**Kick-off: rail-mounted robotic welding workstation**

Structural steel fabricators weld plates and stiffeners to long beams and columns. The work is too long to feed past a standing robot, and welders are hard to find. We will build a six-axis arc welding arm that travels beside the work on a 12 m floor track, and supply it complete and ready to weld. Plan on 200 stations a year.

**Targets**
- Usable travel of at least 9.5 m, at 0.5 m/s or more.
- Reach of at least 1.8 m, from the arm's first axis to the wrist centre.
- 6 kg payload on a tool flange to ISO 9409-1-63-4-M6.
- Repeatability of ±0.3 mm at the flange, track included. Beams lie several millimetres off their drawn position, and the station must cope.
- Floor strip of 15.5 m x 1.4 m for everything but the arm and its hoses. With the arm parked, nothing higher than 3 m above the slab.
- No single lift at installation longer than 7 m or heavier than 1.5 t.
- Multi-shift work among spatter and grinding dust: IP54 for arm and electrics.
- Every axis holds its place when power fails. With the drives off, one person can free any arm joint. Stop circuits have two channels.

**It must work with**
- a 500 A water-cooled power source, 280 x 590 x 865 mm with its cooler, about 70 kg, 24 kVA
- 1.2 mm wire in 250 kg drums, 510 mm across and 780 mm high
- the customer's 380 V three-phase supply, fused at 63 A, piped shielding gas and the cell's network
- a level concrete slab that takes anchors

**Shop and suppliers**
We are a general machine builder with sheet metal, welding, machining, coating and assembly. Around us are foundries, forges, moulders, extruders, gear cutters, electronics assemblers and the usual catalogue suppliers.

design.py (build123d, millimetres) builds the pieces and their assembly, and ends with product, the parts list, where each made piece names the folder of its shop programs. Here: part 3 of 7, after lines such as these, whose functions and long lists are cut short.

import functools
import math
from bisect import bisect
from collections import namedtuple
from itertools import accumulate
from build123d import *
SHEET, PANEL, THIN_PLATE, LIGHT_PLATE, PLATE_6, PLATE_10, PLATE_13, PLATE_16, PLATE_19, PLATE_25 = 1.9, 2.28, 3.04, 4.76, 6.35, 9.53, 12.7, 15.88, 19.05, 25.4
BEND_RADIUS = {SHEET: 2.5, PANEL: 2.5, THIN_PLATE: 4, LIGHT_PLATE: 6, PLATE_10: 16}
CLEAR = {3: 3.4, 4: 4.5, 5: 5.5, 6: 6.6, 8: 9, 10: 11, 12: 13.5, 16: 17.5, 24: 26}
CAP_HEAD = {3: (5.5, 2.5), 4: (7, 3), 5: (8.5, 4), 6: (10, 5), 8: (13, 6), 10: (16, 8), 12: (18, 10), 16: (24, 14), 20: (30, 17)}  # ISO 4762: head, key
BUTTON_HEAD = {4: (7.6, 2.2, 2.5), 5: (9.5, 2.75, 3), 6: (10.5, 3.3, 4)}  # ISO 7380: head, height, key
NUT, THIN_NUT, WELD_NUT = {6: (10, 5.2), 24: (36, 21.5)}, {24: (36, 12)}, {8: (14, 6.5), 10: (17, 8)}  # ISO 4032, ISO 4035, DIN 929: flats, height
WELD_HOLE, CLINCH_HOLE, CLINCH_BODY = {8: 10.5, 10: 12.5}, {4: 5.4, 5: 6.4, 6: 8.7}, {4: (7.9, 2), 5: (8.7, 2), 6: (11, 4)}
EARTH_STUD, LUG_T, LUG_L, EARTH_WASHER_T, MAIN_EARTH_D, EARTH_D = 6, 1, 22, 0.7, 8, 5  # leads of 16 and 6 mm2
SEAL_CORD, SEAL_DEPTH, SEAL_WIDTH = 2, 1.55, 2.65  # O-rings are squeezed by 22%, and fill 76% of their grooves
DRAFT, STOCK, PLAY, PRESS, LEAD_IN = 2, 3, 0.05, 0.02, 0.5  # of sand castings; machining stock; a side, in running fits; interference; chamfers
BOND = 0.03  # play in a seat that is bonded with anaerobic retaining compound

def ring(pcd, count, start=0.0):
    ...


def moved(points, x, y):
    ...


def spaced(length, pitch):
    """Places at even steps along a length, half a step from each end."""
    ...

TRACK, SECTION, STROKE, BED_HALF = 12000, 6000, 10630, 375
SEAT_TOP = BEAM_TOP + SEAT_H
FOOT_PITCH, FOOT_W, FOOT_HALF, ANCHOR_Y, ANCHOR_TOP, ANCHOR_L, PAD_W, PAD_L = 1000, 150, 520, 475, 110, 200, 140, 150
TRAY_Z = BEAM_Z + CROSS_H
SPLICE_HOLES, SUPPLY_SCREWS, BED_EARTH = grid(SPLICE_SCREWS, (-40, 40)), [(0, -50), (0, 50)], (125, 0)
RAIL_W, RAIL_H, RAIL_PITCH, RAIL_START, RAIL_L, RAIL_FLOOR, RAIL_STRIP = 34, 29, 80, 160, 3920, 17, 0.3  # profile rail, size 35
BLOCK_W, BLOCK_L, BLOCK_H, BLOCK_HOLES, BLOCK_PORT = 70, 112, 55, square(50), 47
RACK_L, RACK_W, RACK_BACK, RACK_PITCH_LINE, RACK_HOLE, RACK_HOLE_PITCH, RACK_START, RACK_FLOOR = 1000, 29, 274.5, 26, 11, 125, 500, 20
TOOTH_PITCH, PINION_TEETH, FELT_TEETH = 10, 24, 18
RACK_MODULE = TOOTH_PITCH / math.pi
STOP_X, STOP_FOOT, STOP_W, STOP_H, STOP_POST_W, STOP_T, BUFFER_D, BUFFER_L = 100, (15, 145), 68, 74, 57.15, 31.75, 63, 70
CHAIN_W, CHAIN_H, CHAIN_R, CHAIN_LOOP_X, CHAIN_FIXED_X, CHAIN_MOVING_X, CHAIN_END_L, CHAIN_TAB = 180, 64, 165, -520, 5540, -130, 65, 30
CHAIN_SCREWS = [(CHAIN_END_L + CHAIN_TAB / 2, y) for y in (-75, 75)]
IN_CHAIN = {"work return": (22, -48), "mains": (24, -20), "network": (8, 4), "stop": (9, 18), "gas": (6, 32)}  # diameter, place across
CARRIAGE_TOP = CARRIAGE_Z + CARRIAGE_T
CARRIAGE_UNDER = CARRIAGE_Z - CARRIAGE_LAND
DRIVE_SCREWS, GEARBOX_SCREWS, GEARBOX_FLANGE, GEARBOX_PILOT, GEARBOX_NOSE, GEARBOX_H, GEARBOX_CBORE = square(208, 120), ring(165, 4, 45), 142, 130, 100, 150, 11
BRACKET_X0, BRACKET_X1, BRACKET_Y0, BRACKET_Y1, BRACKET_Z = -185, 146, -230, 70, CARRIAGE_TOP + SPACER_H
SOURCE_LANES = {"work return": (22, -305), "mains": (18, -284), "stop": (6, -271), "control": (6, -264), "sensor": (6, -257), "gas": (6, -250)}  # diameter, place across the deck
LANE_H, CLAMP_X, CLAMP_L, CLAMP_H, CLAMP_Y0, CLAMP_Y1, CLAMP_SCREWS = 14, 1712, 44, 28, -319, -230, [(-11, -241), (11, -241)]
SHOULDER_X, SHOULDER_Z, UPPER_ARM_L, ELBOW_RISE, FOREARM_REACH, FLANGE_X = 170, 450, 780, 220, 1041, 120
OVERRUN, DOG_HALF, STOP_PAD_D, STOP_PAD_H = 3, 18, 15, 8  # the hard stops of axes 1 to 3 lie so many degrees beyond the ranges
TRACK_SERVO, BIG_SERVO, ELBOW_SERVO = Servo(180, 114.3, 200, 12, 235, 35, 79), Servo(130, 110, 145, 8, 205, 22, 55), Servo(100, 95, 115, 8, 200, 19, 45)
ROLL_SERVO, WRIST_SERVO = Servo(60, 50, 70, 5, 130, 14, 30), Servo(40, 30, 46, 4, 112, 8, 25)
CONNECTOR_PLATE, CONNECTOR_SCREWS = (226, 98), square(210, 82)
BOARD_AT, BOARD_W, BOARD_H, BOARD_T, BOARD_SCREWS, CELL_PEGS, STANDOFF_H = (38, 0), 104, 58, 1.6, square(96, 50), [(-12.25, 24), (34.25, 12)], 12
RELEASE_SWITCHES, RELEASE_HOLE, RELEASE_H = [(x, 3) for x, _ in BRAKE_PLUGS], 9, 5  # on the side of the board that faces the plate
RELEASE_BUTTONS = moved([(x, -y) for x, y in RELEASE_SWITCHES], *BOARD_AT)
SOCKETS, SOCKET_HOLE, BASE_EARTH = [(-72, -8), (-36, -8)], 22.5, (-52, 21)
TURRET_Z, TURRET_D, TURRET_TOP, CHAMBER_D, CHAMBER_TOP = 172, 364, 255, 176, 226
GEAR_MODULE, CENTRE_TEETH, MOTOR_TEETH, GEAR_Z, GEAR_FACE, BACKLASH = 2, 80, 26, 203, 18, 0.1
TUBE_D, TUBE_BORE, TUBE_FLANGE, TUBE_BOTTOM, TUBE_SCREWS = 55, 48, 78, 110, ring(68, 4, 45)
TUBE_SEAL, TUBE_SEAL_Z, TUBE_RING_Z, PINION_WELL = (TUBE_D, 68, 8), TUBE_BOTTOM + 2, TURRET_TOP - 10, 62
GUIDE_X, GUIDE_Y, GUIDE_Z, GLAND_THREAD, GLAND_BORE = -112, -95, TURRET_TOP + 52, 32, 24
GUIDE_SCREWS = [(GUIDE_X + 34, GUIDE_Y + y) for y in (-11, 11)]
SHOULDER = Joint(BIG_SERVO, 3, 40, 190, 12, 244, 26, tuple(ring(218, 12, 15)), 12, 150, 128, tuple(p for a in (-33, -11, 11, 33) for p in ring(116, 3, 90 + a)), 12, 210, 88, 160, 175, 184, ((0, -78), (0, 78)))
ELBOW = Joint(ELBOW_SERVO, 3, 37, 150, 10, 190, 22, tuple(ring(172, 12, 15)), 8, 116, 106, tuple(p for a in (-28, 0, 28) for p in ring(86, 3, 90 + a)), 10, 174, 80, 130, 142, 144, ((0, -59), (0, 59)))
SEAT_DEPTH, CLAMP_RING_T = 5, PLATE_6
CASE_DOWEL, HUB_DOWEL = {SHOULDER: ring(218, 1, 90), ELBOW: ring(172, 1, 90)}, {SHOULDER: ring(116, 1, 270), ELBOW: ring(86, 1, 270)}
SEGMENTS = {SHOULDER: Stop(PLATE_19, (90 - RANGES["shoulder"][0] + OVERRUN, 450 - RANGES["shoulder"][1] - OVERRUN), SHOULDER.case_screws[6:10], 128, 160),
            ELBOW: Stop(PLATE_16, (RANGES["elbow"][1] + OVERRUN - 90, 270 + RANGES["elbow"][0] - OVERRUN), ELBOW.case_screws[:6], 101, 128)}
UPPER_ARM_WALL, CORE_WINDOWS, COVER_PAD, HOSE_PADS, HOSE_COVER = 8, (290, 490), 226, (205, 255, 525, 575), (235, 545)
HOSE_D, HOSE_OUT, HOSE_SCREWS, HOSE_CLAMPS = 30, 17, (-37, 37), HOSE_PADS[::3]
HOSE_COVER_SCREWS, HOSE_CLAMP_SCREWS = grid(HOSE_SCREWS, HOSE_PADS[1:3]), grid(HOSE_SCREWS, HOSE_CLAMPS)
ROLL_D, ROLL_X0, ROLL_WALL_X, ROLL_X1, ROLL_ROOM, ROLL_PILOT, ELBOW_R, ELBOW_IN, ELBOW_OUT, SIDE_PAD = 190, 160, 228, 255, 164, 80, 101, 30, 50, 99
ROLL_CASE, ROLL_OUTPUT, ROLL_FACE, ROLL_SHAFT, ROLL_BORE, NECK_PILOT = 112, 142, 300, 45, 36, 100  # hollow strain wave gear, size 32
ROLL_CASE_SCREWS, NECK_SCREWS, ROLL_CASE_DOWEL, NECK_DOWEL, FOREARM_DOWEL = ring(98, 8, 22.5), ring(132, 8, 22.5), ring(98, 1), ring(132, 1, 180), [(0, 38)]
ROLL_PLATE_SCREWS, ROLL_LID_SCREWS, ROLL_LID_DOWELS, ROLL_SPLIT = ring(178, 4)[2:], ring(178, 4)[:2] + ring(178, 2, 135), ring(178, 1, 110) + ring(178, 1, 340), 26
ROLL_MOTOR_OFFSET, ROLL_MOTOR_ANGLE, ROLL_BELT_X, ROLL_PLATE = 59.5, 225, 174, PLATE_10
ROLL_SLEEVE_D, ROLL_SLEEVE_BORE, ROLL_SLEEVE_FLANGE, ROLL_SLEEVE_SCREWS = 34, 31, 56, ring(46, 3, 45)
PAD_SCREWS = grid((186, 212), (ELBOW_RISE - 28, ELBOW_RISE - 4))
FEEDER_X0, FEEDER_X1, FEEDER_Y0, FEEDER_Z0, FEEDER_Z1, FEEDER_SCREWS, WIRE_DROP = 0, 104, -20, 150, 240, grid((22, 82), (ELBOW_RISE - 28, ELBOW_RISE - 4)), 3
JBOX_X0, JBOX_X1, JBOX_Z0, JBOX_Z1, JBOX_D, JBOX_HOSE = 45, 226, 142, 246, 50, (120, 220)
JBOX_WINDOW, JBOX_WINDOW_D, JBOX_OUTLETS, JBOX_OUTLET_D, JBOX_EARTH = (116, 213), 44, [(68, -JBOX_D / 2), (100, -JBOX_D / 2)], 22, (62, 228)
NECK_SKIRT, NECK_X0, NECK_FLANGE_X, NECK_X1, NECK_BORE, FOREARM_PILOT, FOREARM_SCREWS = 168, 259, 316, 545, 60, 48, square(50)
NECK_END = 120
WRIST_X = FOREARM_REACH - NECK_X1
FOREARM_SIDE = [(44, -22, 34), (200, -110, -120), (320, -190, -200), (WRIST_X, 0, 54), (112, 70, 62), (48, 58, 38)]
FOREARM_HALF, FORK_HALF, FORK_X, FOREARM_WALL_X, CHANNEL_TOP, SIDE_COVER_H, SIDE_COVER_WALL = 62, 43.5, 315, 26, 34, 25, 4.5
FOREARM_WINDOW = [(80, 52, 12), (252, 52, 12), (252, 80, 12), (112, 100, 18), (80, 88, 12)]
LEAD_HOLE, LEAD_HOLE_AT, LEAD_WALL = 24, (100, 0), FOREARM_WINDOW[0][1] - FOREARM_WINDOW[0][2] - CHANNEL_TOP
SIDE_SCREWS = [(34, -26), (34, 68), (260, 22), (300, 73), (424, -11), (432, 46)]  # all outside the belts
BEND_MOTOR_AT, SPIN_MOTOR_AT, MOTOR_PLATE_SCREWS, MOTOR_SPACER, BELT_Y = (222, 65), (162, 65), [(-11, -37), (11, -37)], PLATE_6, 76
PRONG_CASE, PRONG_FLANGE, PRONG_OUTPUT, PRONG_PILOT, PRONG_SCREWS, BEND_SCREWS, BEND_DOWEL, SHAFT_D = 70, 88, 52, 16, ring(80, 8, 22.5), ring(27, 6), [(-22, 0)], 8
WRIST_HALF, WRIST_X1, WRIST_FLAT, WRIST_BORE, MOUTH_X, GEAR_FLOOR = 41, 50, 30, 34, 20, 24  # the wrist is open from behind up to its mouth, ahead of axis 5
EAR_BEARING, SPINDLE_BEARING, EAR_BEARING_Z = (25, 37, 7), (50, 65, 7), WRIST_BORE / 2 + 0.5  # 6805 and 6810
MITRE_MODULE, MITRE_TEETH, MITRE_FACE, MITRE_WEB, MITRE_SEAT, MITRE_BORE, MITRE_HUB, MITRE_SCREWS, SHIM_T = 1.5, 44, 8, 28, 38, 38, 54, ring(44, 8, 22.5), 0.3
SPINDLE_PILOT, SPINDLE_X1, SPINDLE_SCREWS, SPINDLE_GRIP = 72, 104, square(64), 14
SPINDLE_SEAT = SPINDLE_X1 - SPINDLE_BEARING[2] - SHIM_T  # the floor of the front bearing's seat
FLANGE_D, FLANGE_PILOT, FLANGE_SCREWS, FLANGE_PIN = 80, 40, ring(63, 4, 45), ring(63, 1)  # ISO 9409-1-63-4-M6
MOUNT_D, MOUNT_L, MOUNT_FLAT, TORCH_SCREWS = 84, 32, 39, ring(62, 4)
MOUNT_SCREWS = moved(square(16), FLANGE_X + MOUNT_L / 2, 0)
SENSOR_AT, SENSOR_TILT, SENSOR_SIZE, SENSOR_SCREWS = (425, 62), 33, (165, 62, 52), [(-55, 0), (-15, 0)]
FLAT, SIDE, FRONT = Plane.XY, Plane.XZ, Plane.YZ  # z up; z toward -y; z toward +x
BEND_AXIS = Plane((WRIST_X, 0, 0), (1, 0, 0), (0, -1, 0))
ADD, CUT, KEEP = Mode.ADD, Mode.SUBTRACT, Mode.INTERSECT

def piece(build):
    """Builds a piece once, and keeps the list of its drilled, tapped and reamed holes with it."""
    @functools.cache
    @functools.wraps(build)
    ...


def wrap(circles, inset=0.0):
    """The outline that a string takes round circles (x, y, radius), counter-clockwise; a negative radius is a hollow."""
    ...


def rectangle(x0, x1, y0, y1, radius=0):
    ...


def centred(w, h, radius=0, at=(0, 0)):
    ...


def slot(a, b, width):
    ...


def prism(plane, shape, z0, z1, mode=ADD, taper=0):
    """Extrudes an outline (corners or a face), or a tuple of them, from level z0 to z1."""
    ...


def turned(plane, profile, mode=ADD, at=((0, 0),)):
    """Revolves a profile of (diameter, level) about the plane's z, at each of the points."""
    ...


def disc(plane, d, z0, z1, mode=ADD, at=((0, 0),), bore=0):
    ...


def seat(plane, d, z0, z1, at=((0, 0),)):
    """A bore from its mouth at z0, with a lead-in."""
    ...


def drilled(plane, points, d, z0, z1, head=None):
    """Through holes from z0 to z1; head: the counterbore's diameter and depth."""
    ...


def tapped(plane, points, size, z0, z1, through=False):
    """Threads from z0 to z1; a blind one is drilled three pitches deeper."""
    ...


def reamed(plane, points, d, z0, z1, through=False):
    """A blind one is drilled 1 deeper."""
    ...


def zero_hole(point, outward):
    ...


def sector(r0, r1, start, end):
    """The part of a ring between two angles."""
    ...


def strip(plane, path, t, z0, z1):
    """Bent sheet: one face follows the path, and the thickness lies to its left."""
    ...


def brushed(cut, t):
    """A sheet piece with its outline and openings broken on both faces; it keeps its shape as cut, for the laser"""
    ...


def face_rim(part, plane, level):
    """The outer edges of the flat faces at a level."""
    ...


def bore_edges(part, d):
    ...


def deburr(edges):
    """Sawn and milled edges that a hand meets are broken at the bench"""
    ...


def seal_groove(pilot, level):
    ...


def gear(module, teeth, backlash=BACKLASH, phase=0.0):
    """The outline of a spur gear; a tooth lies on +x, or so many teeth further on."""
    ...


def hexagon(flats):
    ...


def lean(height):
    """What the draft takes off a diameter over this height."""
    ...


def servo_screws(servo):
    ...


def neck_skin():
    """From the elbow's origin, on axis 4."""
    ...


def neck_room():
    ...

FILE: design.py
@piece
def make_neck():
    with BuildPart() as part:
        add(neck_skin())
        add(neck_room(), mode=CUT)
        seat(FRONT, NECK_PILOT, ROLL_FACE, ROLL_FACE + SEAT_DEPTH)
        seat(FRONT, FOREARM_PILOT, NECK_X1, NECK_X1 - 8)
        tapped(FRONT, NECK_SCREWS, 6, ROLL_FACE, NECK_FLANGE_X + 2, through=True)
        tapped(FRONT, FOREARM_SCREWS, 8, NECK_X1, NECK_X1 - 18)
        reamed(FRONT, NECK_DOWEL, 5, ROLL_FACE, ROLL_FACE + 7)
        reamed(FRONT, FOREARM_DOWEL, 5, NECK_X1, NECK_X1 - 7)
        zero_hole((ROLL_FACE + 4, NECK_SKIRT / 2, 0), (0, 1, 0))
    return part.part


@functools.cache
def forearm_skin():
    with BuildPart() as part:
        for way in (1, -1):
            prism(SIDE, wrap(FOREARM_SIDE), 0, way * FOREARM_HALF, taper=DRAFT)
        turned(FRONT, [(0, 0), (NECK_END, 0), (NECK_END, 10), (96, 40), (0, 40)])
        for way in (1, -1):  # the motors' room
            prism(SIDE, wrap(FOREARM_WINDOW), 0, way * FOREARM_HALF, CUT, taper=-DRAFT)
    return part.part


@functools.cache
def forearm_room():
    """The channel under the arch, and the fork."""
    with BuildPart() as part:
        prism(FRONT, rectangle(-FORK_HALF, FORK_HALF, -90, CHANNEL_TOP, 5), FOREARM_WALL_X, FORK_X + 60)
        prism(FLAT, [(FORK_X, -FORK_HALF, 40), (WRIST_X + 80, -FORK_HALF), (WRIST_X + 80, FORK_HALF), (FORK_X, FORK_HALF, 40)], -90, 120)
        disc(FLAT, LEAD_HOLE, 0, 56, at=[LEAD_HOLE_AT])  # for the motors' leads
    return part.part


@piece
def make_forearm():
    with BuildPart() as part:
        add(forearm_skin())
        add(forearm_room(), mode=CUT)
        turned(FRONT, [(0, 0), (FOREARM_PILOT - PLAY, 0), (FOREARM_PILOT - PLAY, -6), (0, -6)])
        disc(FRONT, 38, -6, FOREARM_WALL_X + 1, CUT)
        drilled(FRONT, FOREARM_SCREWS, CLEAR[8], 0, FOREARM_WALL_X)
        reamed(FRONT, FOREARM_DOWEL, 5, 0, 7)
        zero_hole((WRIST_X, 10 - FOREARM_HALF, FOREARM_SIDE[3][2]), (0, 0, 1))
        for way, motor in ((1, BEND_MOTOR_AT), (-1, SPIN_MOTOR_AT)):
            seat(BEND_AXIS, PRONG_CASE, way * FOREARM_HALF, way * (FORK_HALF - 1))
            tapped(BEND_AXIS, PRONG_SCREWS, 4, way * FOREARM_HALF, way * (FOREARM_HALF - 10))
            tapped(SIDE, SIDE_SCREWS + moved(MOTOR_PLATE_SCREWS, *motor), 4, way * FOREARM_HALF, way * (FOREARM_HALF - 11))
    return part.part


@functools.cache
def side_cover_skin(way):
    """way: 1 on the arm's right, -1 on its left. The rim lies on the plane y = 0."""
    with BuildPart() as part:
        prism(SIDE, wrap(FOREARM_SIDE, lean(FOREARM_HALF) / 2), 0, way * SIDE_COVER_H, taper=DRAFT)
        fillet(part.faces().sort_by(Axis.Y)[0 if way > 0 else -1].edges(), 6)
    return part.part


@functools.cache
def side_cover_room(way):
    """The belt's room, with a boss for each screw"""
    with BuildPart() as part:
        prism(SIDE, wrap(FOREARM_SIDE, lean(FOREARM_HALF) / 2 + SIDE_COVER_WALL), 0, way * (SIDE_COVER_H - SIDE_COVER_WALL), taper=DRAFT)
        fillet(part.faces().sort_by(Axis.Y)[0 if way > 0 else -1].edges(), 2.5)
        turned(SIDE, [(0, 0), (12, 0), (14, way * SIDE_COVER_H), (0, way * SIDE_COVER_H)], CUT, SIDE_SCREWS)
    return part.part


def side_cover(way):
    with BuildPart() as part:
        add(side_cover_skin(way))
        add(side_cover_room(way), mode=CUT)
        drilled(SIDE, SIDE_SCREWS, CLEAR[4], way * SIDE_COVER_H, 0, head=(8, 4))
        deburr(face_rim(part, SIDE, 0) + bore_edges(part, 8).group_by(Axis.Y)[0 if way > 0 else -1].filter_by(lambda edge: edge.is_closed))
    return part.part


@piece
def make_right_cover():
    return side_cover(1)


@piece
def make_left_cover():
    return side_cover(-1)


# ================================================================ the arm's turned, milled and sheet pieces
@piece
def make_connector_plate():
    """In the frame of the base's rear face"""
    with BuildPart() as part:
        prism(FLAT, centred(*CONNECTOR_PLATE, 6), 0, THIN_PLATE)
        disc(FLAT, CLEAR[5], 0, THIN_PLATE, CUT, CONNECTOR_SCREWS)
        disc(FLAT, CLEAR[3], 0, THIN_PLATE, CUT, moved(BOARD_SCREWS, *BOARD_AT))
        disc(FLAT, SOCKET_HOLE, 0, THIN_PLATE, CUT, SOCKETS)
        disc(FLAT, RELEASE_HOLE, 0, THIN_PLATE, CUT, RELEASE_BUTTONS)
        disc(FLAT, EARTH_STUD, 0, THIN_PLATE, CUT, [BASE_EARTH])
    return part.part


@piece
def make_brake_board():
    """Feeds the six brakes, frees them by hand, and keeps the encoders' count"""
    with BuildPart() as part:
        prism(FLAT, centred(BOARD_W, BOARD_H), 0, BOARD_T)
        disc(FLAT, 3.2, 0, BOARD_T, CUT, BOARD_SCREWS)
        disc(FLAT, 2.6, 0, BOARD_T, CUT, CELL_PEGS)
    return part.part


@piece
def make_harness_tube():
    """Leads the harness through the gear chamber of axis 1"""
    top = TURRET_TOP + 6
    with BuildPart() as part:
        turned(FLAT, [(TUBE_BORE + 2, TUBE_BOTTOM), (TUBE_D - 1 - 2 * PLAY, TUBE_BOTTOM), (TUBE_D - 2 * PLAY, TUBE_BOTTOM + 0.5), (TUBE_D - 2 * PLAY, TURRET_TOP), (TUBE_FLANGE, TURRET_TOP), (TUBE_FLANGE, top),
                      (TUBE_BORE + 4, top), (TUBE_BORE, top - 2), (TUBE_BORE, TUBE_BOTTOM + 1)])
        seal_groove(TUBE_D, TUBE_RING_Z)
        drilled(FLAT, TUBE_SCREWS, CLEAR[4], top, TURRET_TOP)
    return part.part


def keyway(plane, shaft, z0, z1):
    """DIN 6885, toward the plane's +x."""
    width, hub_depth = KEYS[shaft]
    prism(plane, rectangle(0, shaft / 2 + hub_depth, -width / 2, width / 2), z0, z1, CUT)


KEYS = {14: (5, 2.3), 19: (6, 2.8), 22: (6, 2.8), 35: (10, 3.3), 40: (12, 3.3)}  # shaft: key's width, depth in the hub
PINION_HUB, PINION_L = 40, 40


@piece
def make_motor_pinion():
    """Drives the centre gear of axis 1"""
    with BuildPart() as part:
        prism(FLAT, gear(GEAR_MODULE, MOTOR_TEETH), 0, GEAR_FACE)
        disc(FLAT, PINION_HUB, GEAR_FACE, PINION_L)
        disc(FLAT, BIG_SERVO.shaft, 0, PINION_L, CUT)
        keyway(FLAT, BIG_SERVO.shaft, 0, PINION_L)
        tapped(SIDE, [(0, PINION_L - 9)], 6, PINION_HUB / 2, 9, through=True)
    return part.part


@piece
def make_hose_guide():
    """Holds the harness hose off the turret; from the turret's origin."""
    with BuildPart() as part:
        strip(SIDE, [(GUIDE_X, GUIDE_Z + 24), (GUIDE_X, TURRET_TOP), (GUIDE_X + 44, TURRET_TOP)], THIN_PLATE, -GUIDE_Y - 23, 23 - GUIDE_Y)
        disc(FLAT, CLEAR[6], TURRET_TOP, TURRET_TOP + THIN_PLATE, CUT, GUIDE_SCREWS)
        disc(FRONT, GLAND_THREAD + 0.5, GUIDE_X, GUIDE_X + THIN_PLATE, CUT, [(GUIDE_Y, GUIDE_Z)])
    return part.part


def clamp_ring(joint):
    """Spreads the load of the hub screws over the aluminium"""
    with BuildPart() as part:
        disc(FLAT, joint.output - 2, 0, CLAMP_RING_T, bore=2 * round(math.hypot(*joint.hub_screws[0])) - 3 * joint.hub_screw)
        disc(FLAT, CLEAR[joint.hub_screw], 0, CLAMP_RING_T, CUT, joint.hub_screws)
    return part.part


@piece
def make_shoulder_clamp_ring():
    return clamp_ring(SHOULDER)


@piece
def make_elbow_clamp_ring():
    return clamp_ring(ELBOW)


def stop_faces(joint):
    """The planes that the segment's two pads stand on, each looking toward the dog."""
    stop = SEGMENTS[joint]
    return [Plane(Vector((stop.dog_in + stop.dog_out) / 2, way * (DOG_HALF + STOP_PAD_H), stop.t / 2).rotate(Axis.Z, end), (0, 0, 1), Vector(0, -way, 0).rotate(Axis.Z, end)) for end, way in zip(stop.ends, (1, -1))]

def stop_segment(joint):
    """Lies on the reducer's flange, z = 0"""
    stop, inner, outer, face = SEGMENTS[joint], joint.pilot / 2 + 1, joint.flange / 2 + 2, DOG_HALF + STOP_PAD_H
    first, last = (math.degrees(math.atan2(y, x)) % 360 for x, y in (stop.screws[0], stop.screws[-1]))
    with BuildPart() as part:
        prism(FLAT, sector(inner, outer, first - 8, last + 8), 0, stop.t)
        for end, way, plane in zip(stop.ends, (1, -1), stop_faces(joint)):
            horn = [(inner + 4, face, 0), (stop.dog_out, face, 3), (stop.dog_out, face + 20, 6), (inner - 12, face + 36, 0)]
            prism(FLAT.rotated((0, 0, end)), [(r, way * across, corner) for r, across, corner in horn], 0, stop.t)
            tapped(plane, [(0, 0)], 6, 0, -11)
        drilled(FLAT, stop.screws, CLEAR[joint.case_screw], stop.t, 0, head=(CAP_HEAD[joint.case_screw][0] + 1, joint.case_screw + 0.5))
    return part.part


@piece
def make_shoulder_stop():
    return stop_segment(SHOULDER)


@piece
def make_elbow_stop():
    return stop_segment(ELBOW)


HOSE_COVER_H = 36


@piece
def make_hose_cover():
    """Its flanges lie on y = 0; z is the upper arm's."""
    half = HOSE_D / 2 + 5
    with BuildPart() as part:
        strip(FLAT, [(-47, -SHEET), (-half, -SHEET), (-half, -HOSE_COVER_H), (half, -HOSE_COVER_H), (half, -SHEET), (47, -SHEET)], SHEET, *HOSE_COVER)
        disc(SIDE, CLEAR[5], 0, SHEET, CUT, HOSE_COVER_SCREWS)
    return brushed(part.part, SHEET)


ROLL_MOTOR_AT = ring(2 * ROLL_MOTOR_OFFSET, 1, ROLL_MOTOR_ANGLE)[0]
ROLL_MOTOR_SCREWS = moved(ring(ROLL_SERVO.pcd, 4), *ROLL_MOTOR_AT)
TOWARD_ROLL_MOTOR = FLAT.rotated((0, 0, ROLL_MOTOR_ANGLE))


@piece
def make_roll_motor_plate():
    """Its slots tension the belt of axis 4, which is put on and tried while the lid is off"""
    along = Vector(ring(4, 1, ROLL_MOTOR_ANGLE)[0])
    with BuildPart() as part:
        prism(FLAT, wrap([(0, 0, ROLL_D / 2 + 4), (*ROLL_MOTOR_AT, 46)]), 0, ROLL_PLATE)
        prism(TOWARD_ROLL_MOTOR, rectangle(-ROLL_D, ROLL_SPLIT + 1, -ROLL_D, ROLL_D), 0, ROLL_PLATE, CUT)
        prism(FLAT, tuple(slot((x - along.X, y - along.Y), (x + along.X, y + along.Y), CLEAR[6] + 0.2) for x, y in ROLL_PLATE_SCREWS), 0, ROLL_PLATE, CUT)
        disc(FLAT, ROLL_SERVO.pilot + 0.4, 0, ROLL_PLATE, CUT, [ROLL_MOTOR_AT])
        tapped(FLAT, ROLL_MOTOR_SCREWS, 5, 0, ROLL_PLATE, through=True)
    return part.part


@piece
def make_roll_lid():
    """Closes the belt chamber of axis 4; two dowels keep its sleeve in the middle of the shaft"""
    with BuildPart() as part:
        disc(FLAT, ROLL_D + 8, 0, ROLL_PLATE, bore=ROLL_SLEEVE_D + 0.4)
        prism(TOWARD_ROLL_MOTOR, rectangle(ROLL_SPLIT - 1, ROLL_D, -ROLL_D, ROLL_D), 0, ROLL_PLATE, CUT)
        drilled(FLAT, ROLL_LID_SCREWS, CLEAR[5], 0, ROLL_PLATE)
        drilled(FLAT, ROLL_LID_DOWELS, 5.3, 0, ROLL_PLATE)
        tapped(FLAT, ROLL_SLEEVE_SCREWS, 4, 0, ROLL_PLATE, through=True)
    return part.part


@piece
def roll_lid_gasket():
    """Stuck to the lid's straight edge, it closes the seam that the motor's plate needs to slide"""
    with BuildPart() as part:
        prism(TOWARD_ROLL_MOTOR, rectangle(ROLL_SPLIT - 1, ROLL_SPLIT + 2, -ROLL_D / 2, ROLL_D / 2), ROLL_PLATE - 9, ROLL_PLATE)
    return part.part


ROLL_SLEEVE_X0, ROLL_SLEEVE_X1 = ROLL_X0 - ROLL_PLATE - 5, ROLL_FACE + 6


@piece
def make_roll_sleeve():
    """Keeps the cables off the spinning shaft of axis 4; z runs along the axis from the elbow's origin"""
    back, seat_x, front = ROLL_SLEEVE_X0, ROLL_X0 - ROLL_PLATE, ROLL_SLEEVE_X1
    with BuildPart() as part:
        turned(FLAT, [(ROLL_SLEEVE_BORE + 4, back), (ROLL_SLEEVE_FLANGE, back), (ROLL_SLEEVE_FLANGE, seat_x), (ROLL_SLEEVE_D, seat_x), (ROLL_SLEEVE_D, front - 0.5), (ROLL_SLEEVE_D - 1, front), (ROLL_SLEEVE_BORE + 1, front),
                      (ROLL_SLEEVE_BORE, front - 0.5), (ROLL_SLEEVE_BORE, back + 2)])
        drilled(FLAT, ROLL_SLEEVE_SCREWS, CLEAR[4], back, seat_x)
    return part.part


@piece
def make_feeder_bracket():
    """Lies on y = 0; x and z are the elbow's"""
    with BuildPart() as part:
        prism(SIDE, rectangle(FEEDER_X0 + 6, ROLL_WALL_X - 4, ELBOW_RISE - 40, ELBOW_RISE + 8, 8), 0, -PLATE_10)
        drilled(SIDE, PAD_SCREWS + FEEDER_SCREWS, CLEAR[5], -PLATE_10, 0)
    return part.part


JBOX_SCREWS = [((JBOX_X0 + JBOX_X1) / 2 + way * 50, -JBOX_D / 2) for way in (-1, 1)]


@piece
def make_junction_box():
    """Floor, top and bottom; its floor lies on y = 0, x and z are the elbow's."""
    with BuildPart() as part:
        strip(FRONT, [(3 - JBOX_D, JBOX_Z0), (0, JBOX_Z0), (0, JBOX_Z1), (3 - JBOX_D, JBOX_Z1)], PANEL, JBOX_X0 + 3, JBOX_X1 - 3)
        disc(SIDE, CLEAR[5], 0, PANEL, CUT, PAD_SCREWS)
        disc(SIDE, JBOX_WINDOW_D, 0, PANEL, CUT, [JBOX_WINDOW])
        disc(SIDE, EARTH_STUD, 0, PANEL, CUT, [JBOX_EARTH])
        disc(FLAT, JBOX_OUTLET_D, JBOX_Z0, JBOX_Z0 + PANEL, CUT, JBOX_OUTLETS)
        disc(FLAT, CLINCH_HOLE[4], JBOX_Z1, JBOX_Z1 - PANEL, CUT, JBOX_SCREWS)
    return part.part


@piece
def make_junction_box_lid():
    """Set in sealant, which fills its seams."""
    bend, top = BEND_RADIUS[PANEL] + PANEL, JBOX_Z1 + PANEL
    with BuildPart() as part:
        strip(FLAT, [(JBOX_X0, -2), (JBOX_X0, -JBOX_D - PANEL), (JBOX_X1, -JBOX_D - PANEL), (JBOX_X1, -2)], PANEL, JBOX_Z0, top - bend - 2)
        strip(FRONT, [(-6, top), (-JBOX_D - PANEL, top), (-JBOX_D - PANEL, top - 30)], PANEL, JBOX_X0 + bend + 2, JBOX_X1 - bend - 2)
        disc(FLAT, CLEAR[4], JBOX_Z1, top, CUT, JBOX_SCREWS)
        disc(SIDE, GLAND_THREAD + 0.5, JBOX_D, JBOX_D + PANEL, CUT, [JBOX_HOSE])
    return part.part


@piece
def make_wrist_motor_plate():
    """Its slots tension the belt"""
    with BuildPart() as part:
        prism(FLAT, rectangle(-24, 24, -45, 22, 4), 0, THIN_PLATE)
        disc(FLAT, WRIST_SERVO.pilot + 0.3, 0, THIN_PLATE, CUT)
        disc(FLAT, CLEAR[4], 0, THIN_PLATE, CUT, servo_screws(WRIST_SERVO))
        prism(FLAT, tuple(slot((x - 2, y), (x + 2, y), CLEAR[4]) for x, y in MOTOR_PLATE_SCREWS), 0, THIN_PLATE, CUT)
    return part.part


@piece
def make_wrist_motor_spacer():
    """Keeps the end of the motor's shaft clear of the cover"""
    with BuildPart() as part:
        prism(FLAT, centred(WRIST_SERVO.flange + 4, WRIST_SERVO.flange + 4, 4), 0, MOTOR_SPACER)
        disc(FLAT, WRIST_SERVO.pilot + 0.3, 0, MOTOR_SPACER, CUT)
        drilled(FLAT, servo_screws(WRIST_SERVO), CLEAR[4], MOTOR_SPACER, 0)
    return part.part


WRIST_SIDE = [(-WRIST_HALF, -WRIST_HALF, WRIST_HALF), (WRIST_X1, -WRIST_HALF), (WRIST_X1, WRIST_HALF), (-WRIST_HALF, WRIST_HALF, WRIST_HALF)]
SPINDLE_OUTLINE = centred(2 * WRIST_HALF, 2 * WRIST_HALF, 14)


@piece
def make_wrist_housing():
    """From the wrist's centre. The torch cable bends between its two ears; the left one holds the mitre gears."""
    with BuildPart() as part:
        prism(SIDE, WRIST_SIDE, -WRIST_HALF, WRIST_HALF)
        prism(FLAT, rectangle(-WRIST_HALF - 1, MOUTH_X, -WRIST_BORE / 2, WRIST_BORE / 2), -WRIST_HALF, WRIST_HALF, CUT)
        seat(FRONT, SPINDLE_PILOT, WRIST_X1, GEAR_FLOOR)
        disc(FRONT, MITRE_BORE + 0.5, GEAR_FLOOR, MOUTH_X, CUT)
        seat(SIDE, PRONG_CASE, -WRIST_HALF, -GEAR_FLOOR)
        seat(SIDE, EAR_BEARING[1] + BOND, -GEAR_FLOOR, 0)
        disc(SIDE, EAR_BEARING[1] - 0.5, 0, WRIST_FLAT, CUT)
        reamed(SIDE, [(0, 0)], PRONG_PILOT, WRIST_FLAT, WRIST_HALF, through=True)
        drilled(SIDE, BEND_SCREWS, CLEAR[5], WRIST_HALF, WRIST_FLAT)
        reamed(SIDE, BEND_DOWEL, 4, WRIST_HALF, WRIST_HALF - 6)
        tapped(FRONT, SPINDLE_SCREWS, 5, WRIST_X1, WRIST_X1 - 13)
        zero_hole((0, -WRIST_FLAT, WRIST_HALF), (0, 0, 1))
    return part.part


@piece
def make_spindle_case():
    """Holds the two bearings of axis 6; z runs along it from the wrist's centre."""
    _, outer, width = SPINDLE_BEARING
    with BuildPart() as part:
        prism(FLAT, SPINDLE_OUTLINE, WRIST_X1, SPINDLE_X1)
        disc(FLAT, SPINDLE_PILOT - PLAY, MITRE_SEAT, WRIST_X1)
        disc(FLAT, outer - 4, MITRE_SEAT, SPINDLE_X1, CUT)
        seat(FLAT, outer - PRESS / 2, MITRE_SEAT, MITRE_SEAT + width)
        seat(FLAT, outer - PRESS / 2, SPINDLE_X1, SPINDLE_SEAT)
        drilled(FLAT, SPINDLE_SCREWS, CLEAR[5], SPINDLE_X1, WRIST_X1, head=(9.5, SPINDLE_X1 - WRIST_X1 - SPINDLE_GRIP))
        zero_hole((0, WRIST_HALF, SPINDLE_X1 - 14), (0, 1, 0))
    return part.part


@piece
def make_spindle_shim():
    """Lies under the front bearing's outer ring; its thickness is chosen to preload the pair lightly"""
    _, outer, _ = SPINDLE_BEARING
    with BuildPart() as part:
        disc(FLAT, outer - 0.4, 0, SHIM_T, bore=outer - 4)
    return part.part


SHAFT_END, SHAFT_FLAT = BELT_Y + 5, 3.5


@piece
def make_mitre_hub():
    """Carries the driving mitre gear on the left reducer, bears the wrist's left ear, and closes its gear room; z runs outward along axis 5"""
    journal, _, width = EAR_BEARING
    shoulder, rim = EAR_BEARING_Z + width, PRONG_CASE - 0.5
    with BuildPart() as part:
        turned(FLAT, [(0, EAR_BEARING_Z), (journal - 1, EAR_BEARING_Z), (journal, EAR_BEARING_Z + 0.5), (journal, shoulder), (journal + 3, shoulder), (journal + 3, MITRE_WEB), (MITRE_BORE - 1 - PLAY, MITRE_WEB),
                      (MITRE_BORE - PLAY, MITRE_WEB + 0.5), (MITRE_BORE - PLAY, MITRE_SEAT), (rim, MITRE_SEAT), (rim, WRIST_HALF), (0, WRIST_HALF)])
        seat(FLAT, PRONG_PILOT, WRIST_HALF, EAR_BEARING_Z)
        drilled(FLAT, MITRE_SCREWS, CLEAR[3], WRIST_HALF, MITRE_SEAT)
    return part.part


@piece
def make_mitre_shim():
    """One lies under each mitre gear; its thickness is chosen to set the mesh"""
    with BuildPart() as part:
        disc(FLAT, MITRE_HUB, 0, SHIM_T, bore=MITRE_BORE + 0.2)
        disc(FLAT, CLEAR[3], 0, SHIM_T, CUT, MITRE_SCREWS)
    return part.part


@piece
def make_tool_flange():
    """ISO 9409-1-63-4-M6, in one with the hollow spindle; z runs along axis 6 from the wrist's centre."""
    journal, nose, back = SPINDLE_BEARING[0], MOUTH_X + 0.5, SPINDLE_X1 + 1
    with BuildPart() as part:
        turned(FLAT, [(WRIST_BORE + 2, nose), (MITRE_BORE - 0.6 - PLAY, nose), (MITRE_BORE - PLAY, nose + 0.3), (MITRE_BORE - PLAY, MITRE_SEAT), (journal - 1, MITRE_SEAT), (journal, MITRE_SEAT + 0.5), (journal, SPINDLE_X1),
                      (MITRE_HUB, SPINDLE_X1), (MITRE_HUB, back), (FLANGE_D - 1, back), (FLANGE_D, back + 0.5), (FLANGE_D, FLANGE_X - 0.5), (FLANGE_D - 1, FLANGE_X), (WRIST_BORE, FLANGE_X), (WRIST_BORE, nose + 4)])
        seat(FLAT, FLANGE_PILOT, FLANGE_X, FLANGE_X - 6)
        tapped(FLAT, MITRE_SCREWS, 3, MITRE_SEAT, MITRE_SEAT + 8)
        tapped(FLAT, FLANGE_SCREWS, 6, FLANGE_X, back, through=True)
        reamed(FLAT, FLANGE_PIN, 6, FLANGE_X, FLANGE_X - 7)
        zero_hole((0, FLANGE_D / 2, (back + FLANGE_X) / 2), (0, 1, 0))
    return part.part


@piece
def make_torch_mount():
    """z runs along axis 6 from the wrist's centre; the flat, toward +x, takes the sensor bracket."""
    front = FLANGE_X + MOUNT_L
    with BuildPart() as part:
        turned(FLAT, [(WRIST_BORE, FLANGE_X - 4), (FLANGE_PILOT - 1 - PLAY, FLANGE_X - 4), (FLANGE_PILOT - PLAY, FLANGE_X - 3.5), (FLANGE_PILOT - PLAY, FLANGE_X), (MOUNT_D - 2, FLANGE_X), (MOUNT_D, FLANGE_X + 1),
                      (MOUNT_D, front - 1), (MOUNT_D - 2, front), (WRIST_BORE, front)])
        prism(FRONT, rectangle(-30, 30, FLANGE_X, front), MOUNT_FLAT, MOUNT_D, CUT)
        drilled(FLAT, FLANGE_SCREWS, CLEAR[6], front, FLANGE_X, head=(11, MOUNT_L - 14))
        reamed(FLAT, FLANGE_PIN, 6, FLANGE_X, FLANGE_X + 7)
        tapped(FLAT, TORCH_SCREWS, 5, front, front - 12)
        tapped(FRONT, [(y, x) for x, y in MOUNT_SCREWS], 5, MOUNT_FLAT, MOUNT_FLAT - 9)
    return part.part


SENSOR_PLACE = Pos(*SENSOR_AT) * Rot(0, 0, -SENSOR_TILT)
SENSOR_HOLES = [tuple((SENSOR_PLACE * Pos(*p)).position)[:2] for p in SENSOR_SCREWS]


@piece
def make_sensor_bracket():
    """x runs along axis 6 from the wrist's centre, y up."""
    with BuildPart() as part:
        prism(FLAT, wrap([(*MOUNT_SCREWS[1], 8), (*MOUNT_SCREWS[0], 8), (215, 0, 16), (330, 30, -16), (*SENSOR_HOLES[1], 14), (*SENSOR_HOLES[0], 14), (205, 33, -16)]), 0, PLATE_10)
        drilled(FLAT, MOUNT_SCREWS + SENSOR_HOLES, CLEAR[5], PLATE_10, 0)
    return brushed(part.part, PLATE_10)


# ================================================================ standard parts
def standard(part, name):
    part.label = name
    return part


def shank(size, length):
    return [(0, -length), (size - 1.2, -length), (size, 0.6 - length), (size, 0)]


@piece
def cap_screw(size, length):
    head, key = CAP_HEAD[size]
    with BuildPart() as part:
        turned(FLAT, shank(size, length) + [(head, 0), (head, size), (0, size)])
        prism(FLAT, hexagon(key), size, size * 0.45, CUT)
    return standard(part.part, f"ISO4762 M{size}x{length}")


@piece
def button_screw(size, length):
    head, height, key = BUTTON_HEAD[size]
    with BuildPart() as part:
        turned(FLAT, shank(size, length) + [(head, 0), (head, height * 0.3), (key * 1.3, height), (0, height)])
        prism(FLAT, hexagon(key), height, height * 0.4, CUT)
    return standard(part.part, f"ISO7380 M{size}x{length}")


@piece
def set_screw(size, length):
    with BuildPart() as part:
        disc(FLAT, size, -length, 0)
        prism(FLAT, hexagon(size / 2), 0, -length / 2, CUT)
    return standard(part.part, f"ISO4026 M{size}x{length}")


@piece
def dowel(d, length):
    with BuildPart() as part:
        turned(FLAT, [(0, 0), (d - 1, 0), (d, 0.5), (d, length - 0.5), (d - 1, length), (0, length)])
    return standard(part.part, f"ISO2338 {d}x{length}")


@piece
def diamond_pin(d, length, bonded=False):
    """A round shank, p6 to be pressed in or e7 to be bonded, and a head g6, which bears only along y."""
    shank, head = d - BOND if bonded else d + PRESS, d - PRESS / 2
    with BuildPart() as part:
        turned(FLAT, [(0, 0), (d - 1, 0), (shank, 0.5), (shank, length / 2), (head, length / 2), (head, length - 0.5), (d - 1, length), (0, length)])
        prism(FLAT, tuple([(way * d / 8, d / 2), (way * d / 3, 0), (way * d / 8, -d / 2), (way * d, -d / 2), (way * d, d / 2)] for way in (1, -1)), length / 2, length, CUT)
    return part.part


@piece
def anchor_stud():
    with BuildPart() as part:
        disc(FLAT, 24, -ANCHOR_L, 0)
    return standard(part.part, f"ROD M24x{ANCHOR_L}")


def hexagon_nut(size, flats, height):
    with BuildPart() as part:
        prism(FLAT, hexagon(flats), 0, height)
        tapped(FLAT, [(0, 0)], size, 0, height, through=True)
    return part.part


@piece
def nut(size):
    return standard(hexagon_nut(size, *NUT[size]), f"ISO4032 M{size}")


@piece
def thin_nut(size):
    return standard(hexagon_nut(size, *THIN_NUT[size]), f"ISO4035 M{size}")


@piece
def weld_nut(size):
    """Its collar centres it in the sheet's hole."""
    flats, height = WELD_NUT[size]
    with BuildPart() as part:
        prism(FLAT, hexagon(flats), 0, height)
        disc(FLAT, WELD_HOLE[size] - 2 * PLAY, -1, 0)
        tapped(FLAT, [(0, 0)], size, -1, height, through=True)
    return part.part


@piece
def clinch_nut(size):
    body, height = CLINCH_BODY[size]
    with BuildPart() as part:
        turned(FLAT, [(size, -0.9), (CLINCH_HOLE[size], -0.9), (CLINCH_HOLE[size], 0), (body, 0), (body, height), (size, height)])
    return standard(part.part, f"CLINCH M{size}")


@piece
def clinch_stud(size, length):
    with BuildPart() as part:
        turned(FLAT, [(0, 0), (size, 0), (size, length - 0.6), (size - 1.2, length), (0, length)])
    return standard(part.part, f"STUD M{size}x{length}")


@piece
def washer(bore, outside, t):
    with BuildPart() as part:
        disc(FLAT, outside, 0, t, bore=bore)
    return part.part


@piece
def earth_lug(lead):
    """Its lead, so thick, leaves toward +x"""
    with BuildPart() as part:
        prism(FLAT, wrap([(0, 0, 6), (LUG_L - 9, 0, lead / 2)]), 0, LUG_T)
        prism(FRONT, centred(lead, lead, lead / 2 - 0.5, (0, lead / 2)), LUG_L - 11, LUG_L)
        disc(FLAT, EARTH_STUD + 0.4, 0, LUG_T, CUT)
    return part.part


@piece
def grease_plug():
    """With its bonded sealing ring"""
    with BuildPart() as part:
        turned(FLAT, shank(8, 10) + [(12, 0), (12, 4), (0, 4)])
        prism(FLAT, hexagon(4), 4, 0.5, CUT)
    return part.part


@piece
def shaft_seal(shaft, outside, width):
    """Its lip looks toward +z"""
    with BuildPart() as part:
        turned(FLAT, [(shaft + 2, 0), (outside, 0), (outside, width), (outside - 3, width), (outside - 3, 2), (shaft + 5, 2), (shaft + 4, width - 1), (shaft + 1, width - 1), (shaft - 0.8, width - 2.5)])
    return part.part


@piece
def bearing_ring(sizes, outer):
    bore, outside, width = sizes
    race, lip = bore + (outside - bore) * 0.32, outside - (outside - bore) * 0.32
    with BuildPart() as part:
        if outer:
            turned(FLAT, [(outside, 0), (outside, width), (lip, width), (lip, width - 0.3), (race + 0.1, width - 0.3), (race + 0.1, 0.3), (lip, 0.3), (lip, 0)])
        else:
            disc(FLAT, race, 0, width, bore=bore)
    return part.part


@piece
def o_ring(bore, cord):
    with BuildPart() as part:
        Torus((bore + cord) / 2, cord / 2)
    return standard(part.part, f"ORING {bore}x{cord}")


@piece
def eye_bolt(size, length):
    """DIN 580."""
    with BuildPart() as part:
        turned(FLAT, shank(size, length) + [(2.5 * size, 0), (2.5 * size, 0.6 * size), (1.4 * size, size), (0, size)])
        with Locations((0, 0, 2.5 * size)):
            Torus(1.75 * size, size / 2, rotation=(90, 0, 0))
    return part.part


@piece
def tube_plug(w, h, wall):
    """Its head lies on z = 0"""
    with BuildPart() as part:
        prism(FLAT, centred(w, h, 2 * wall), 0, 3)
        prism(FLAT, centred(w - 2 * wall, h - 2 * wall, wall), 0, -12)
        prism(FLAT, centred(w - 2 * wall - 5, h - 2 * wall - 5, wall), 0, -12, CUT)
    return part.part


@piece
def grommet(opening, t):
    """Its head lies on z = 0, and its slit skirt snaps behind a wall so thick"""
    bore, neck, back = opening - 3, opening - 0.4, -t - 0.3
    with BuildPart() as part:
        turned(FLAT, [(bore, back - 4), (neck - 1, back - 4), (opening + 1, back), (neck, back), (neck, 0), (opening + 4, 0), (opening + 4, 2), (bore + 2, 2), (bore, 1)])
        for plane in (SIDE, FRONT):
            prism(plane, rectangle(-0.75, 0.75, back - 4, 0), -opening, opening, CUT)
    return part.part


@piece
def lead_grommet():
    """Closes the motors' room of the forearm round their two leads; its head lies under z = 0"""
    bore = LEAD_HOLE - 5
    with BuildPart() as part:
        turned(FLAT, [(bore, -2), (LEAD_HOLE + 4, -2), (LEAD_HOLE + 4, 0), (LEAD_HOLE, 0), (LEAD_HOLE, LEAD_WALL), (LEAD_HOLE + 1.5, LEAD_WALL), (LEAD_HOLE - 2, LEAD_WALL + 4), (bore, LEAD_WALL + 4)])
        disc(FLAT, bore, LEAD_WALL - 2, LEAD_WALL)
        disc(FLAT, 6.5, LEAD_WALL - 2, LEAD_WALL, CUT, [(-3.5, -0.5), (3.5, 3.5)])
    return part.part


@piece
def box_grommet(opening, leads, d):
    """Closes a hole of the junction box; its membrane grips each lead in a hole so wide. Its head lies on z = 0"""
    bore = opening - 5
    with BuildPart() as part:
        turned(FLAT, [(bore, 2), (opening + 4, 2), (opening + 4, 0), (opening, 0), (opening, -PANEL), (opening + 1.5, -PANEL), (opening - 2, -PANEL - 4), (bore, -PANEL - 4)])
        disc(FLAT, bore, -PANEL, 0)
        disc(FLAT, d, -PANEL, 0, CUT, leads)
    return part.part


@piece
def standoff():
    with BuildPart() as part:
        prism(FLAT, hexagon(5.5), 0, STANDOFF_H)
        tapped(FLAT, [(0, 0)], 3, 0, STANDOFF_H, through=True)
    return part.part


# ================================================================ bought units: guides, rack and chain
@piece
def guide_rail(length):
    half = [(RAIL_W / 2, 0), (RAIL_W / 2, 8), (13, 12), (13, 17), (RAIL_W / 2, 21), (RAIL_W / 2, 26), (14, RAIL_H - RAIL_STRIP)]
    with BuildPart() as part:
        prism(FRONT, half + [(-y, z) for y, z in half[::-1]], 0, length)
        drilled(FLAT, [(x, 0) for x in spaced(length, RAIL_PITCH)], CLEAR[8], RAIL_H, 0, head=(14, RAIL_H - RAIL_FLOOR))
    return part.part


@piece
def rail_strip():
    """Closes the screw holes of a whole line of rails."""
    with BuildPart() as part:
        prism(FLAT, rectangle(RAIL_START, TRACK - RAIL_START, -13, 13), RAIL_H - RAIL_STRIP, RAIL_H)
    return part.part


@piece
def guide_block():
    half = [(RAIL_W / 2 + PLAY, 0), (RAIL_W / 2 + PLAY, 8.1), (13 + PLAY, 12.1), (13 + PLAY, 16.9), (RAIL_W / 2 + PLAY, 20.9), (RAIL_W / 2 + PLAY, 26.1), (14 + PLAY, RAIL_H + PLAY)]
    with BuildPart() as part:
        prism(FRONT, rectangle(-BLOCK_W / 2, BLOCK_W / 2, 7.5, BLOCK_H), -40, 40)
        prism(FRONT, rectangle(1 - BLOCK_W / 2, BLOCK_W / 2 - 1, 7.5, BLOCK_H - 2, 2), -BLOCK_L / 2, BLOCK_L / 2)  # end caps with wipers
        prism(FRONT, half + [(-y, z) for y, z in half[::-1]], -BLOCK_L, BLOCK_L, CUT)
        tapped(FLAT, BLOCK_HOLES, 8, BLOCK_H, BLOCK_H - 12)
        disc(FLAT, 12, BLOCK_H - 2, BLOCK_H, at=[(BLOCK_PORT, 0)], bore=4)  # oil port with its sealing ring
    return part.part


@piece
def rack():
    tip, root, slope = -RACK_W, 1.25 * RACK_MODULE - RACK_PITCH_LINE, math.tan(math.radians(20))
    half = lambda y: TOOTH_PITCH / 4 - BACKLASH + (y + RACK_PITCH_LINE) * slope
    teeth = [(x + way * half(y), y) for x in spaced(RACK_L, TOOTH_PITCH) for way, y in ((-1, root), (-1, tip), (1, tip), (1, root))]
    with BuildPart() as part:
        prism(FLAT, [(0, 0), (0, root), *teeth, (RACK_L, root), (RACK_L, 0)], 0, RACK_W)
        drilled(FLAT, [(x, -RACK_HOLE) for x in spaced(RACK_L, RACK_HOLE_PITCH)], CLEAR[8], RACK_W, 0, head=(14, RACK_W - RACK_FLOOR))
    return part.part


GEARBOX_Z, TRACK_SHAFT, RACK_PINION_L = CARRIAGE_TOP + PLATE_19, 40, 52
PINION_Z = SEAT_TOP + 3


@piece
def rack_pinion():
    with BuildPart() as part:
        prism(FLAT, gear(RACK_MODULE, PINION_TEETH), 0, 26)
        disc(FLAT, 64, 26, RACK_PINION_L)
        disc(FLAT, TRACK_SHAFT, 0, RACK_PINION_L, CUT)
        keyway(FLAT, TRACK_SHAFT, 0, RACK_PINION_L)
    return part.part


def key(plane, shaft, z0, z1):
    width, hub_depth = KEYS[shaft]
    prism(plane, rectangle(0, shaft / 2 + hub_depth - 0.3, -width / 2, width / 2), z0, z1)


@piece
def gearbox_case():
    """Flange on z = 0, output down, motor on top."""
    with BuildPart() as part:
        prism(FLAT, centred(GEARBOX_FLANGE, GEARBOX_FLANGE, 10), 0, 16)
        turned(FLAT, [(0, -40), (GEARBOX_NOSE - 4, -40), (GEARBOX_NOSE, -17), (GEARBOX_PILOT - PLAY, -17), (GEARBOX_PILOT - PLAY, 0), (GEARBOX_FLANGE - 2, 0), (GEARBOX_FLANGE - 2, GEARBOX_H - 24), (0, GEARBOX_H - 24)])
        prism(FLAT, centred(TRACK_SERVO.flange, TRACK_SERVO.flange, 14), GEARBOX_H - 26, GEARBOX_H)
        turned(FLAT, [(0, -40), (55.1, -40), (55.1, 10), (110.1, 10), (110.1, 50.1), (0, 50.1)], CUT)
        turned(FLAT, [(0, 50), (76.1, 50), (76.1, 120.1), (60.1, 120.1), (60.1, GEARBOX_H - 5), (TRACK_SERVO.pilot, GEARBOX_H - 5), (TRACK_SERVO.pilot, GEARBOX_H), (0, GEARBOX_H)], CUT)
        tapped(FLAT, GEARBOX_SCREWS, 10, 0, 16, through=True)
        tapped(FLAT, servo_screws(TRACK_SERVO), 12, GEARBOX_H, GEARBOX_H - 26, through=True)
    return part.part


@piece
def gearbox_output():
    with BuildPart() as part:
        end = PINION_Z - GEARBOX_Z
        turned(FLAT, [(0, end + 0.5), (TRACK_SHAFT, end + 0.5), (TRACK_SHAFT, end + RACK_PINION_L), (55, end + RACK_PINION_L), (55, 10.05), (110, 10.05), (110, 50), (0, 50)])
        key(FLAT, TRACK_SHAFT, end + 1, end + RACK_PINION_L - 1)
        tapped(FLAT, [(0, 0)], 12, end + 0.5, end + 28.5)
    return part.part


@piece
def gearbox_input():
    with BuildPart() as part:
        turned(FLAT, [(0, 50.2), (76, 50.2), (76, 120), (60, 120), (60, GEARBOX_H - 8), (0, GEARBOX_H - 8)])
        disc(FLAT, TRACK_SERVO.shaft, GEARBOX_H - TRACK_SERVO.shaft_l - 1, GEARBOX_H, CUT)
        keyway(FLAT, TRACK_SERVO.shaft, GEARBOX_H - TRACK_SERVO.shaft_l - 1, GEARBOX_H)
    return part.part


@piece
def felt_pinion():
    with BuildPart() as part:
        prism(FLAT, gear(RACK_MODULE, FELT_TEETH, 0.3, 0.5), 0, 25)
        disc(FLAT, 12 + 2 * PLAY, 0, 25, CUT)
    return part.part


@piece
def felt_axle():
    """Hangs from z = 0, the carriage plate's underside."""
    low = PINION_Z + 1 - CARRIAGE_UNDER
    with BuildPart() as part:
        turned(FLAT, [(0, low - 2), (20, low - 2), (20, low - PLAY), (12, low - PLAY), (12, low + 25 + PLAY), (22, low + 25 + PLAY), (22, 0), (10, 0), (10, 18), (0, 18)])
    return part.part


@piece
def buffer():
    with BuildPart() as part:
        turned(FLAT, [(0, -18), (10, -18), (10, 0), (BUFFER_D, 0), (BUFFER_D, 20), (BUFFER_D - 8, 26), (BUFFER_D, 32), (BUFFER_D, 44), (BUFFER_D - 8, 50), (BUFFER_D - 2, 56), (BUFFER_D - 10, BUFFER_L, 4), (0, BUFFER_L)])
    return part.part


@piece
def stop_pad():
    with BuildPart() as part:
        turned(FLAT, shank(6, 9) + [(STOP_PAD_D, 0), (STOP_PAD_D, STOP_PAD_H, 2), (0, STOP_PAD_H)])
    return part.part


@piece
def release_button():
    """A rubber cap in the connector plate, whose stem ends just short of its switch"""
    tip = RELEASE_H + 0.6 - STANDOFF_H - THIN_PLATE
    with BuildPart() as part:
        turned(FLAT, [(0, tip), (4, tip), (4, -THIN_PLATE - 2), (RELEASE_HOLE, -THIN_PLATE - 2), (RELEASE_HOLE + 1.2, -THIN_PLATE), (RELEASE_HOLE, -THIN_PLATE), (RELEASE_HOLE, 0), (12, 0), (12, 2), (8, 4), (0, 4)])
    return part.part


CHAIN_LOW, CHAIN_HIGH = TRAY_Z + PANEL + CHAIN_H / 2, BRACKET_Z + LIGHT_PLATE + CHAIN_H / 2
CHAIN_DIP = math.acos((CHAIN_HIGH - CHAIN_LOW) / (2 * CHAIN_R))
CHAIN_LEVEL_X = CHAIN_LOOP_X + 2 * CHAIN_R * math.sin(CHAIN_DIP)


def chain_band(height):
    """The chain from the side: along the tray, round the loop, and down to the carriage."""
    centre, half = CHAIN_LOW + CHAIN_R, height / 2
    loop = lambda r, a: (CHAIN_LOOP_X + r * math.sin(a), centre + r * math.cos(a))
    sag = lambda r, a: (CHAIN_LEVEL_X - r * math.sin(a), CHAIN_HIGH + CHAIN_R - r * math.cos(a))
    edges = [Edge.make_line((CHAIN_FIXED_X, CHAIN_LOW - half), (CHAIN_FIXED_X, CHAIN_LOW + half)), Edge.make_line((CHAIN_MOVING_X, CHAIN_HIGH - half), (CHAIN_MOVING_X, CHAIN_HIGH + half))]
    for out in (half, -half):
        edges += [Edge.make_line((CHAIN_FIXED_X, CHAIN_LOW - out), loop(CHAIN_R + out, -math.pi)), Edge.make_three_point_arc(*(loop(CHAIN_R + out, a) for a in (-math.pi, -1, CHAIN_DIP))),
                  Edge.make_three_point_arc(*(sag(CHAIN_R - out, a) for a in (CHAIN_DIP, CHAIN_DIP / 2, 0))), Edge.make_line(sag(CHAIN_R - out, 0), (CHAIN_MOVING_X, CHAIN_HIGH + out))]
    return Face(Wire(edges))


@piece
def cable_chain(rolling):
    with BuildPart() as part:
        prism(SIDE, chain_band(CHAIN_H - 8), -CHAIN_W / 2, CHAIN_W / 2)
        for way in (1, -1):
            prism(SIDE, chain_band(CHAIN_H), way * (CHAIN_W / 2 - 12), way * CHAIN_W / 2)
        prism(SIDE, chain_band(CHAIN_H - 18), 12 - CHAIN_W / 2, CHAIN_W / 2 - 12, CUT)
        split(bisect_by=FLAT.offset(CHAIN_LOW + CHAIN_H / 2 + PLAY * (1 + rolling)), keep=Keep.TOP if rolling else Keep.BOTTOM)
    return part.part

@piece
def chain_end():
    """With a strain relief clamp for each cable; the chain leaves toward -x."""
    with BuildPart() as part:
        prism(FRONT, rectangle(-CHAIN_W / 2, CHAIN_W / 2, 0, CHAIN_H), 0, CHAIN_END_L)
        prism(FLAT, rectangle(CHAIN_END_L - 1, CHAIN_END_L + CHAIN_TAB, -CHAIN_W / 2, CHAIN_W / 2), 0, 6)
        prism(FRONT, rectangle(12 - CHAIN_W / 2, CHAIN_W / 2 - 12, 9, CHAIN_H - 9), 0, CHAIN_END_L - 10, CUT)
        for d, side in IN_CHAIN.values():
            disc(FRONT, d + 0.4, 0, CHAIN_END_L, CUT, [(side, CHAIN_H / 2)])
        drilled(FLAT, CHAIN_SCREWS, CLEAR[5], 6, 0)
    return part.part


@piece
def cable_clamp():
    with BuildPart() as part:
        prism(FRONT, [(CLAMP_Y0, 0, 7), (CLAMP_Y1, 0), (CLAMP_Y1, CLAMP_H, 2), (CLAMP_Y0, CLAMP_H, 2)], -CLAMP_L / 2, CLAMP_L / 2)
        for d, lane in SOURCE_LANES.values():
            disc(FRONT, d + 0.4, -CLAMP_L / 2, CLAMP_L / 2, CUT, [(lane, LANE_H)])
        drilled(FLAT, CLAMP_SCREWS, CLEAR[6], CLAMP_H, 0)
    return part.part


@piece
def supply_box():
    with BuildPart() as part:
        prism(FLAT, centred(30, 120, 4), 0, 4)
        prism(FLAT, centred(90, 80, 6), 0, 160)
        drilled(FLAT, SUPPLY_SCREWS, CLEAR[6], 4, 0)
    return part.part


# ================================================================ bought units: motors and reducers
MOTOR_SEAL_Z, CASE_SEAL_Z = 2.6, 5


def pilot_seal(pilot):
    return o_ring(pilot - 3, SEAL_CORD)


def rotor_core(servo):
    return 0.55 * servo.flange, -0.58 * servo.length, -0.14 * servo.length


def flange_t(servo):
    return round(servo.flange / 10) + 2


@piece
def servo_body(servo):
    """Flange on z = 0, shaft toward +z, plugs toward -x: stator housing, brake, encoder."""
    w, length, (core, core0, core1) = servo.flange, servo.length, rotor_core(servo)
    notch = servo.pcd / 2 / math.sqrt(2) - CAP_HEAD[servo.screw][0] / 2 - 1
    quarter = [(w / 2, -notch + 2), (w / 2, notch - 2), (notch, notch)]
    barrel = [p for k in range(4) for p in (tuple(Vector(*q).rotate(Axis.Z, 90 * k))[:2] for q in quarter)]
    with BuildPart() as part:
        prism(FLAT, centred(w, w, w / 10), -flange_t(servo), 0)
        disc(FLAT, servo.pilot - PLAY, 0, min(5, w / 20 + 0.5))
        if servo in (BIG_SERVO, ELBOW_SERVO):
            seal_groove(servo.pilot, MOTOR_SEAL_Z)
        prism(FLAT, barrel, -0.64 * length, -flange_t(servo))
        turned(FLAT, [(0, -length), (0.72 * w, -length, w / 20), (0.76 * w, -0.84 * length), (0.9 * w, -0.84 * length, 1), (0.9 * w, -0.64 * length), (0, -0.64 * length)])
        for z in (-0.74 * length, -0.92 * length):
            disc(FRONT, w / 5 + 2, 0, -0.5 * w - w / 8, at=[(0, z)])
        turned(FLAT, [(0, core0 - 0.1), (core + 1, core0 - 0.1), (core + 1, core1 + 0.1), (servo.shaft + 2 * PLAY, core1 + 0.1), (servo.shaft + 2 * PLAY, 6), (0, 6)], CUT)
        disc(FLAT, servo.shaft + 2 * PLAY, -0.8 * length, core0, CUT)
        if servo is WRIST_SERVO:
            tapped(FLAT, servo_screws(servo), servo.screw, 0, -flange_t(servo), through=True)
        else:
            drilled(FLAT, servo_screws(servo), CLEAR[servo.screw], -flange_t(servo), 0)
    return part.part


@piece
def servo_rotor(servo):
    with BuildPart() as part:
        disc(FLAT, servo.shaft, 1 - 0.8 * servo.length, servo.shaft_l)
        disc(FLAT, *rotor_core(servo))
        if servo.shaft in KEYS:
            key(FLAT, servo.shaft, 12, servo.shaft_l - 2)
        else:
            prism(FRONT, rectangle(-5, 5, 6, servo.shaft_l), SHAFT_FLAT, servo.shaft, CUT)
    return part.part


INPUT_D = {SHOULDER: 36, ELBOW: 32}


@piece
def cycloid_case(joint):
    """Pin ring, with the main bearings' outer races and the lip seal."""
    back, front, bore = joint.face - joint.pilot_l, joint.output_face - SEAT_DEPTH - 3, joint.output + 2 * PLAY
    with BuildPart() as part:
        turned(FLAT, [(bore, back), (joint.pilot - PLAY, back), (joint.pilot - PLAY, joint.face), (joint.flange, joint.face), (joint.flange, joint.face + joint.flange_t), (joint.pilot - 2, joint.face + joint.flange_t), (joint.pilot - 2, front),
                      (bore, front), (bore, front - 14 + PLAY), (bore + 16, front - 14 + PLAY), (bore + 16, back + 14 - PLAY), (bore, back + 14 - PLAY)])
        seal_groove(joint.pilot, joint.face - CASE_SEAL_Z)
        drilled(FLAT, joint.case_screws, CLEAR[joint.case_screw], joint.face + joint.flange_t, joint.face)
        reamed(FLAT, CASE_DOWEL[joint], 8, joint.face, joint.face + 11)
    return part.part


@piece
def cycloid_output(joint):
    """Carrier with cranks and discs."""
    back, front, d = joint.face - joint.pilot_l, joint.output_face - SEAT_DEPTH - 3, joint.output
    with BuildPart() as part:
        turned(FLAT, [(0, back + 3), (d, back + 3), (d, back + 14), (d + 16, back + 14), (d + 16, front - 14), (d, front - 14), (d, front), (d - PLAY, front), (d - PLAY, joint.output_face), (0, joint.output_face)])
        disc(FLAT, INPUT_D[joint] + 2 * PLAY, back, joint.motor_face + joint.servo.shaft_l + 22, CUT)
        tapped(FLAT, joint.hub_screws, joint.hub_screw, joint.output_face, joint.output_face - 24)
        reamed(FLAT, HUB_DOWEL[joint], 10, joint.output_face, joint.output_face - 13)
    return part.part
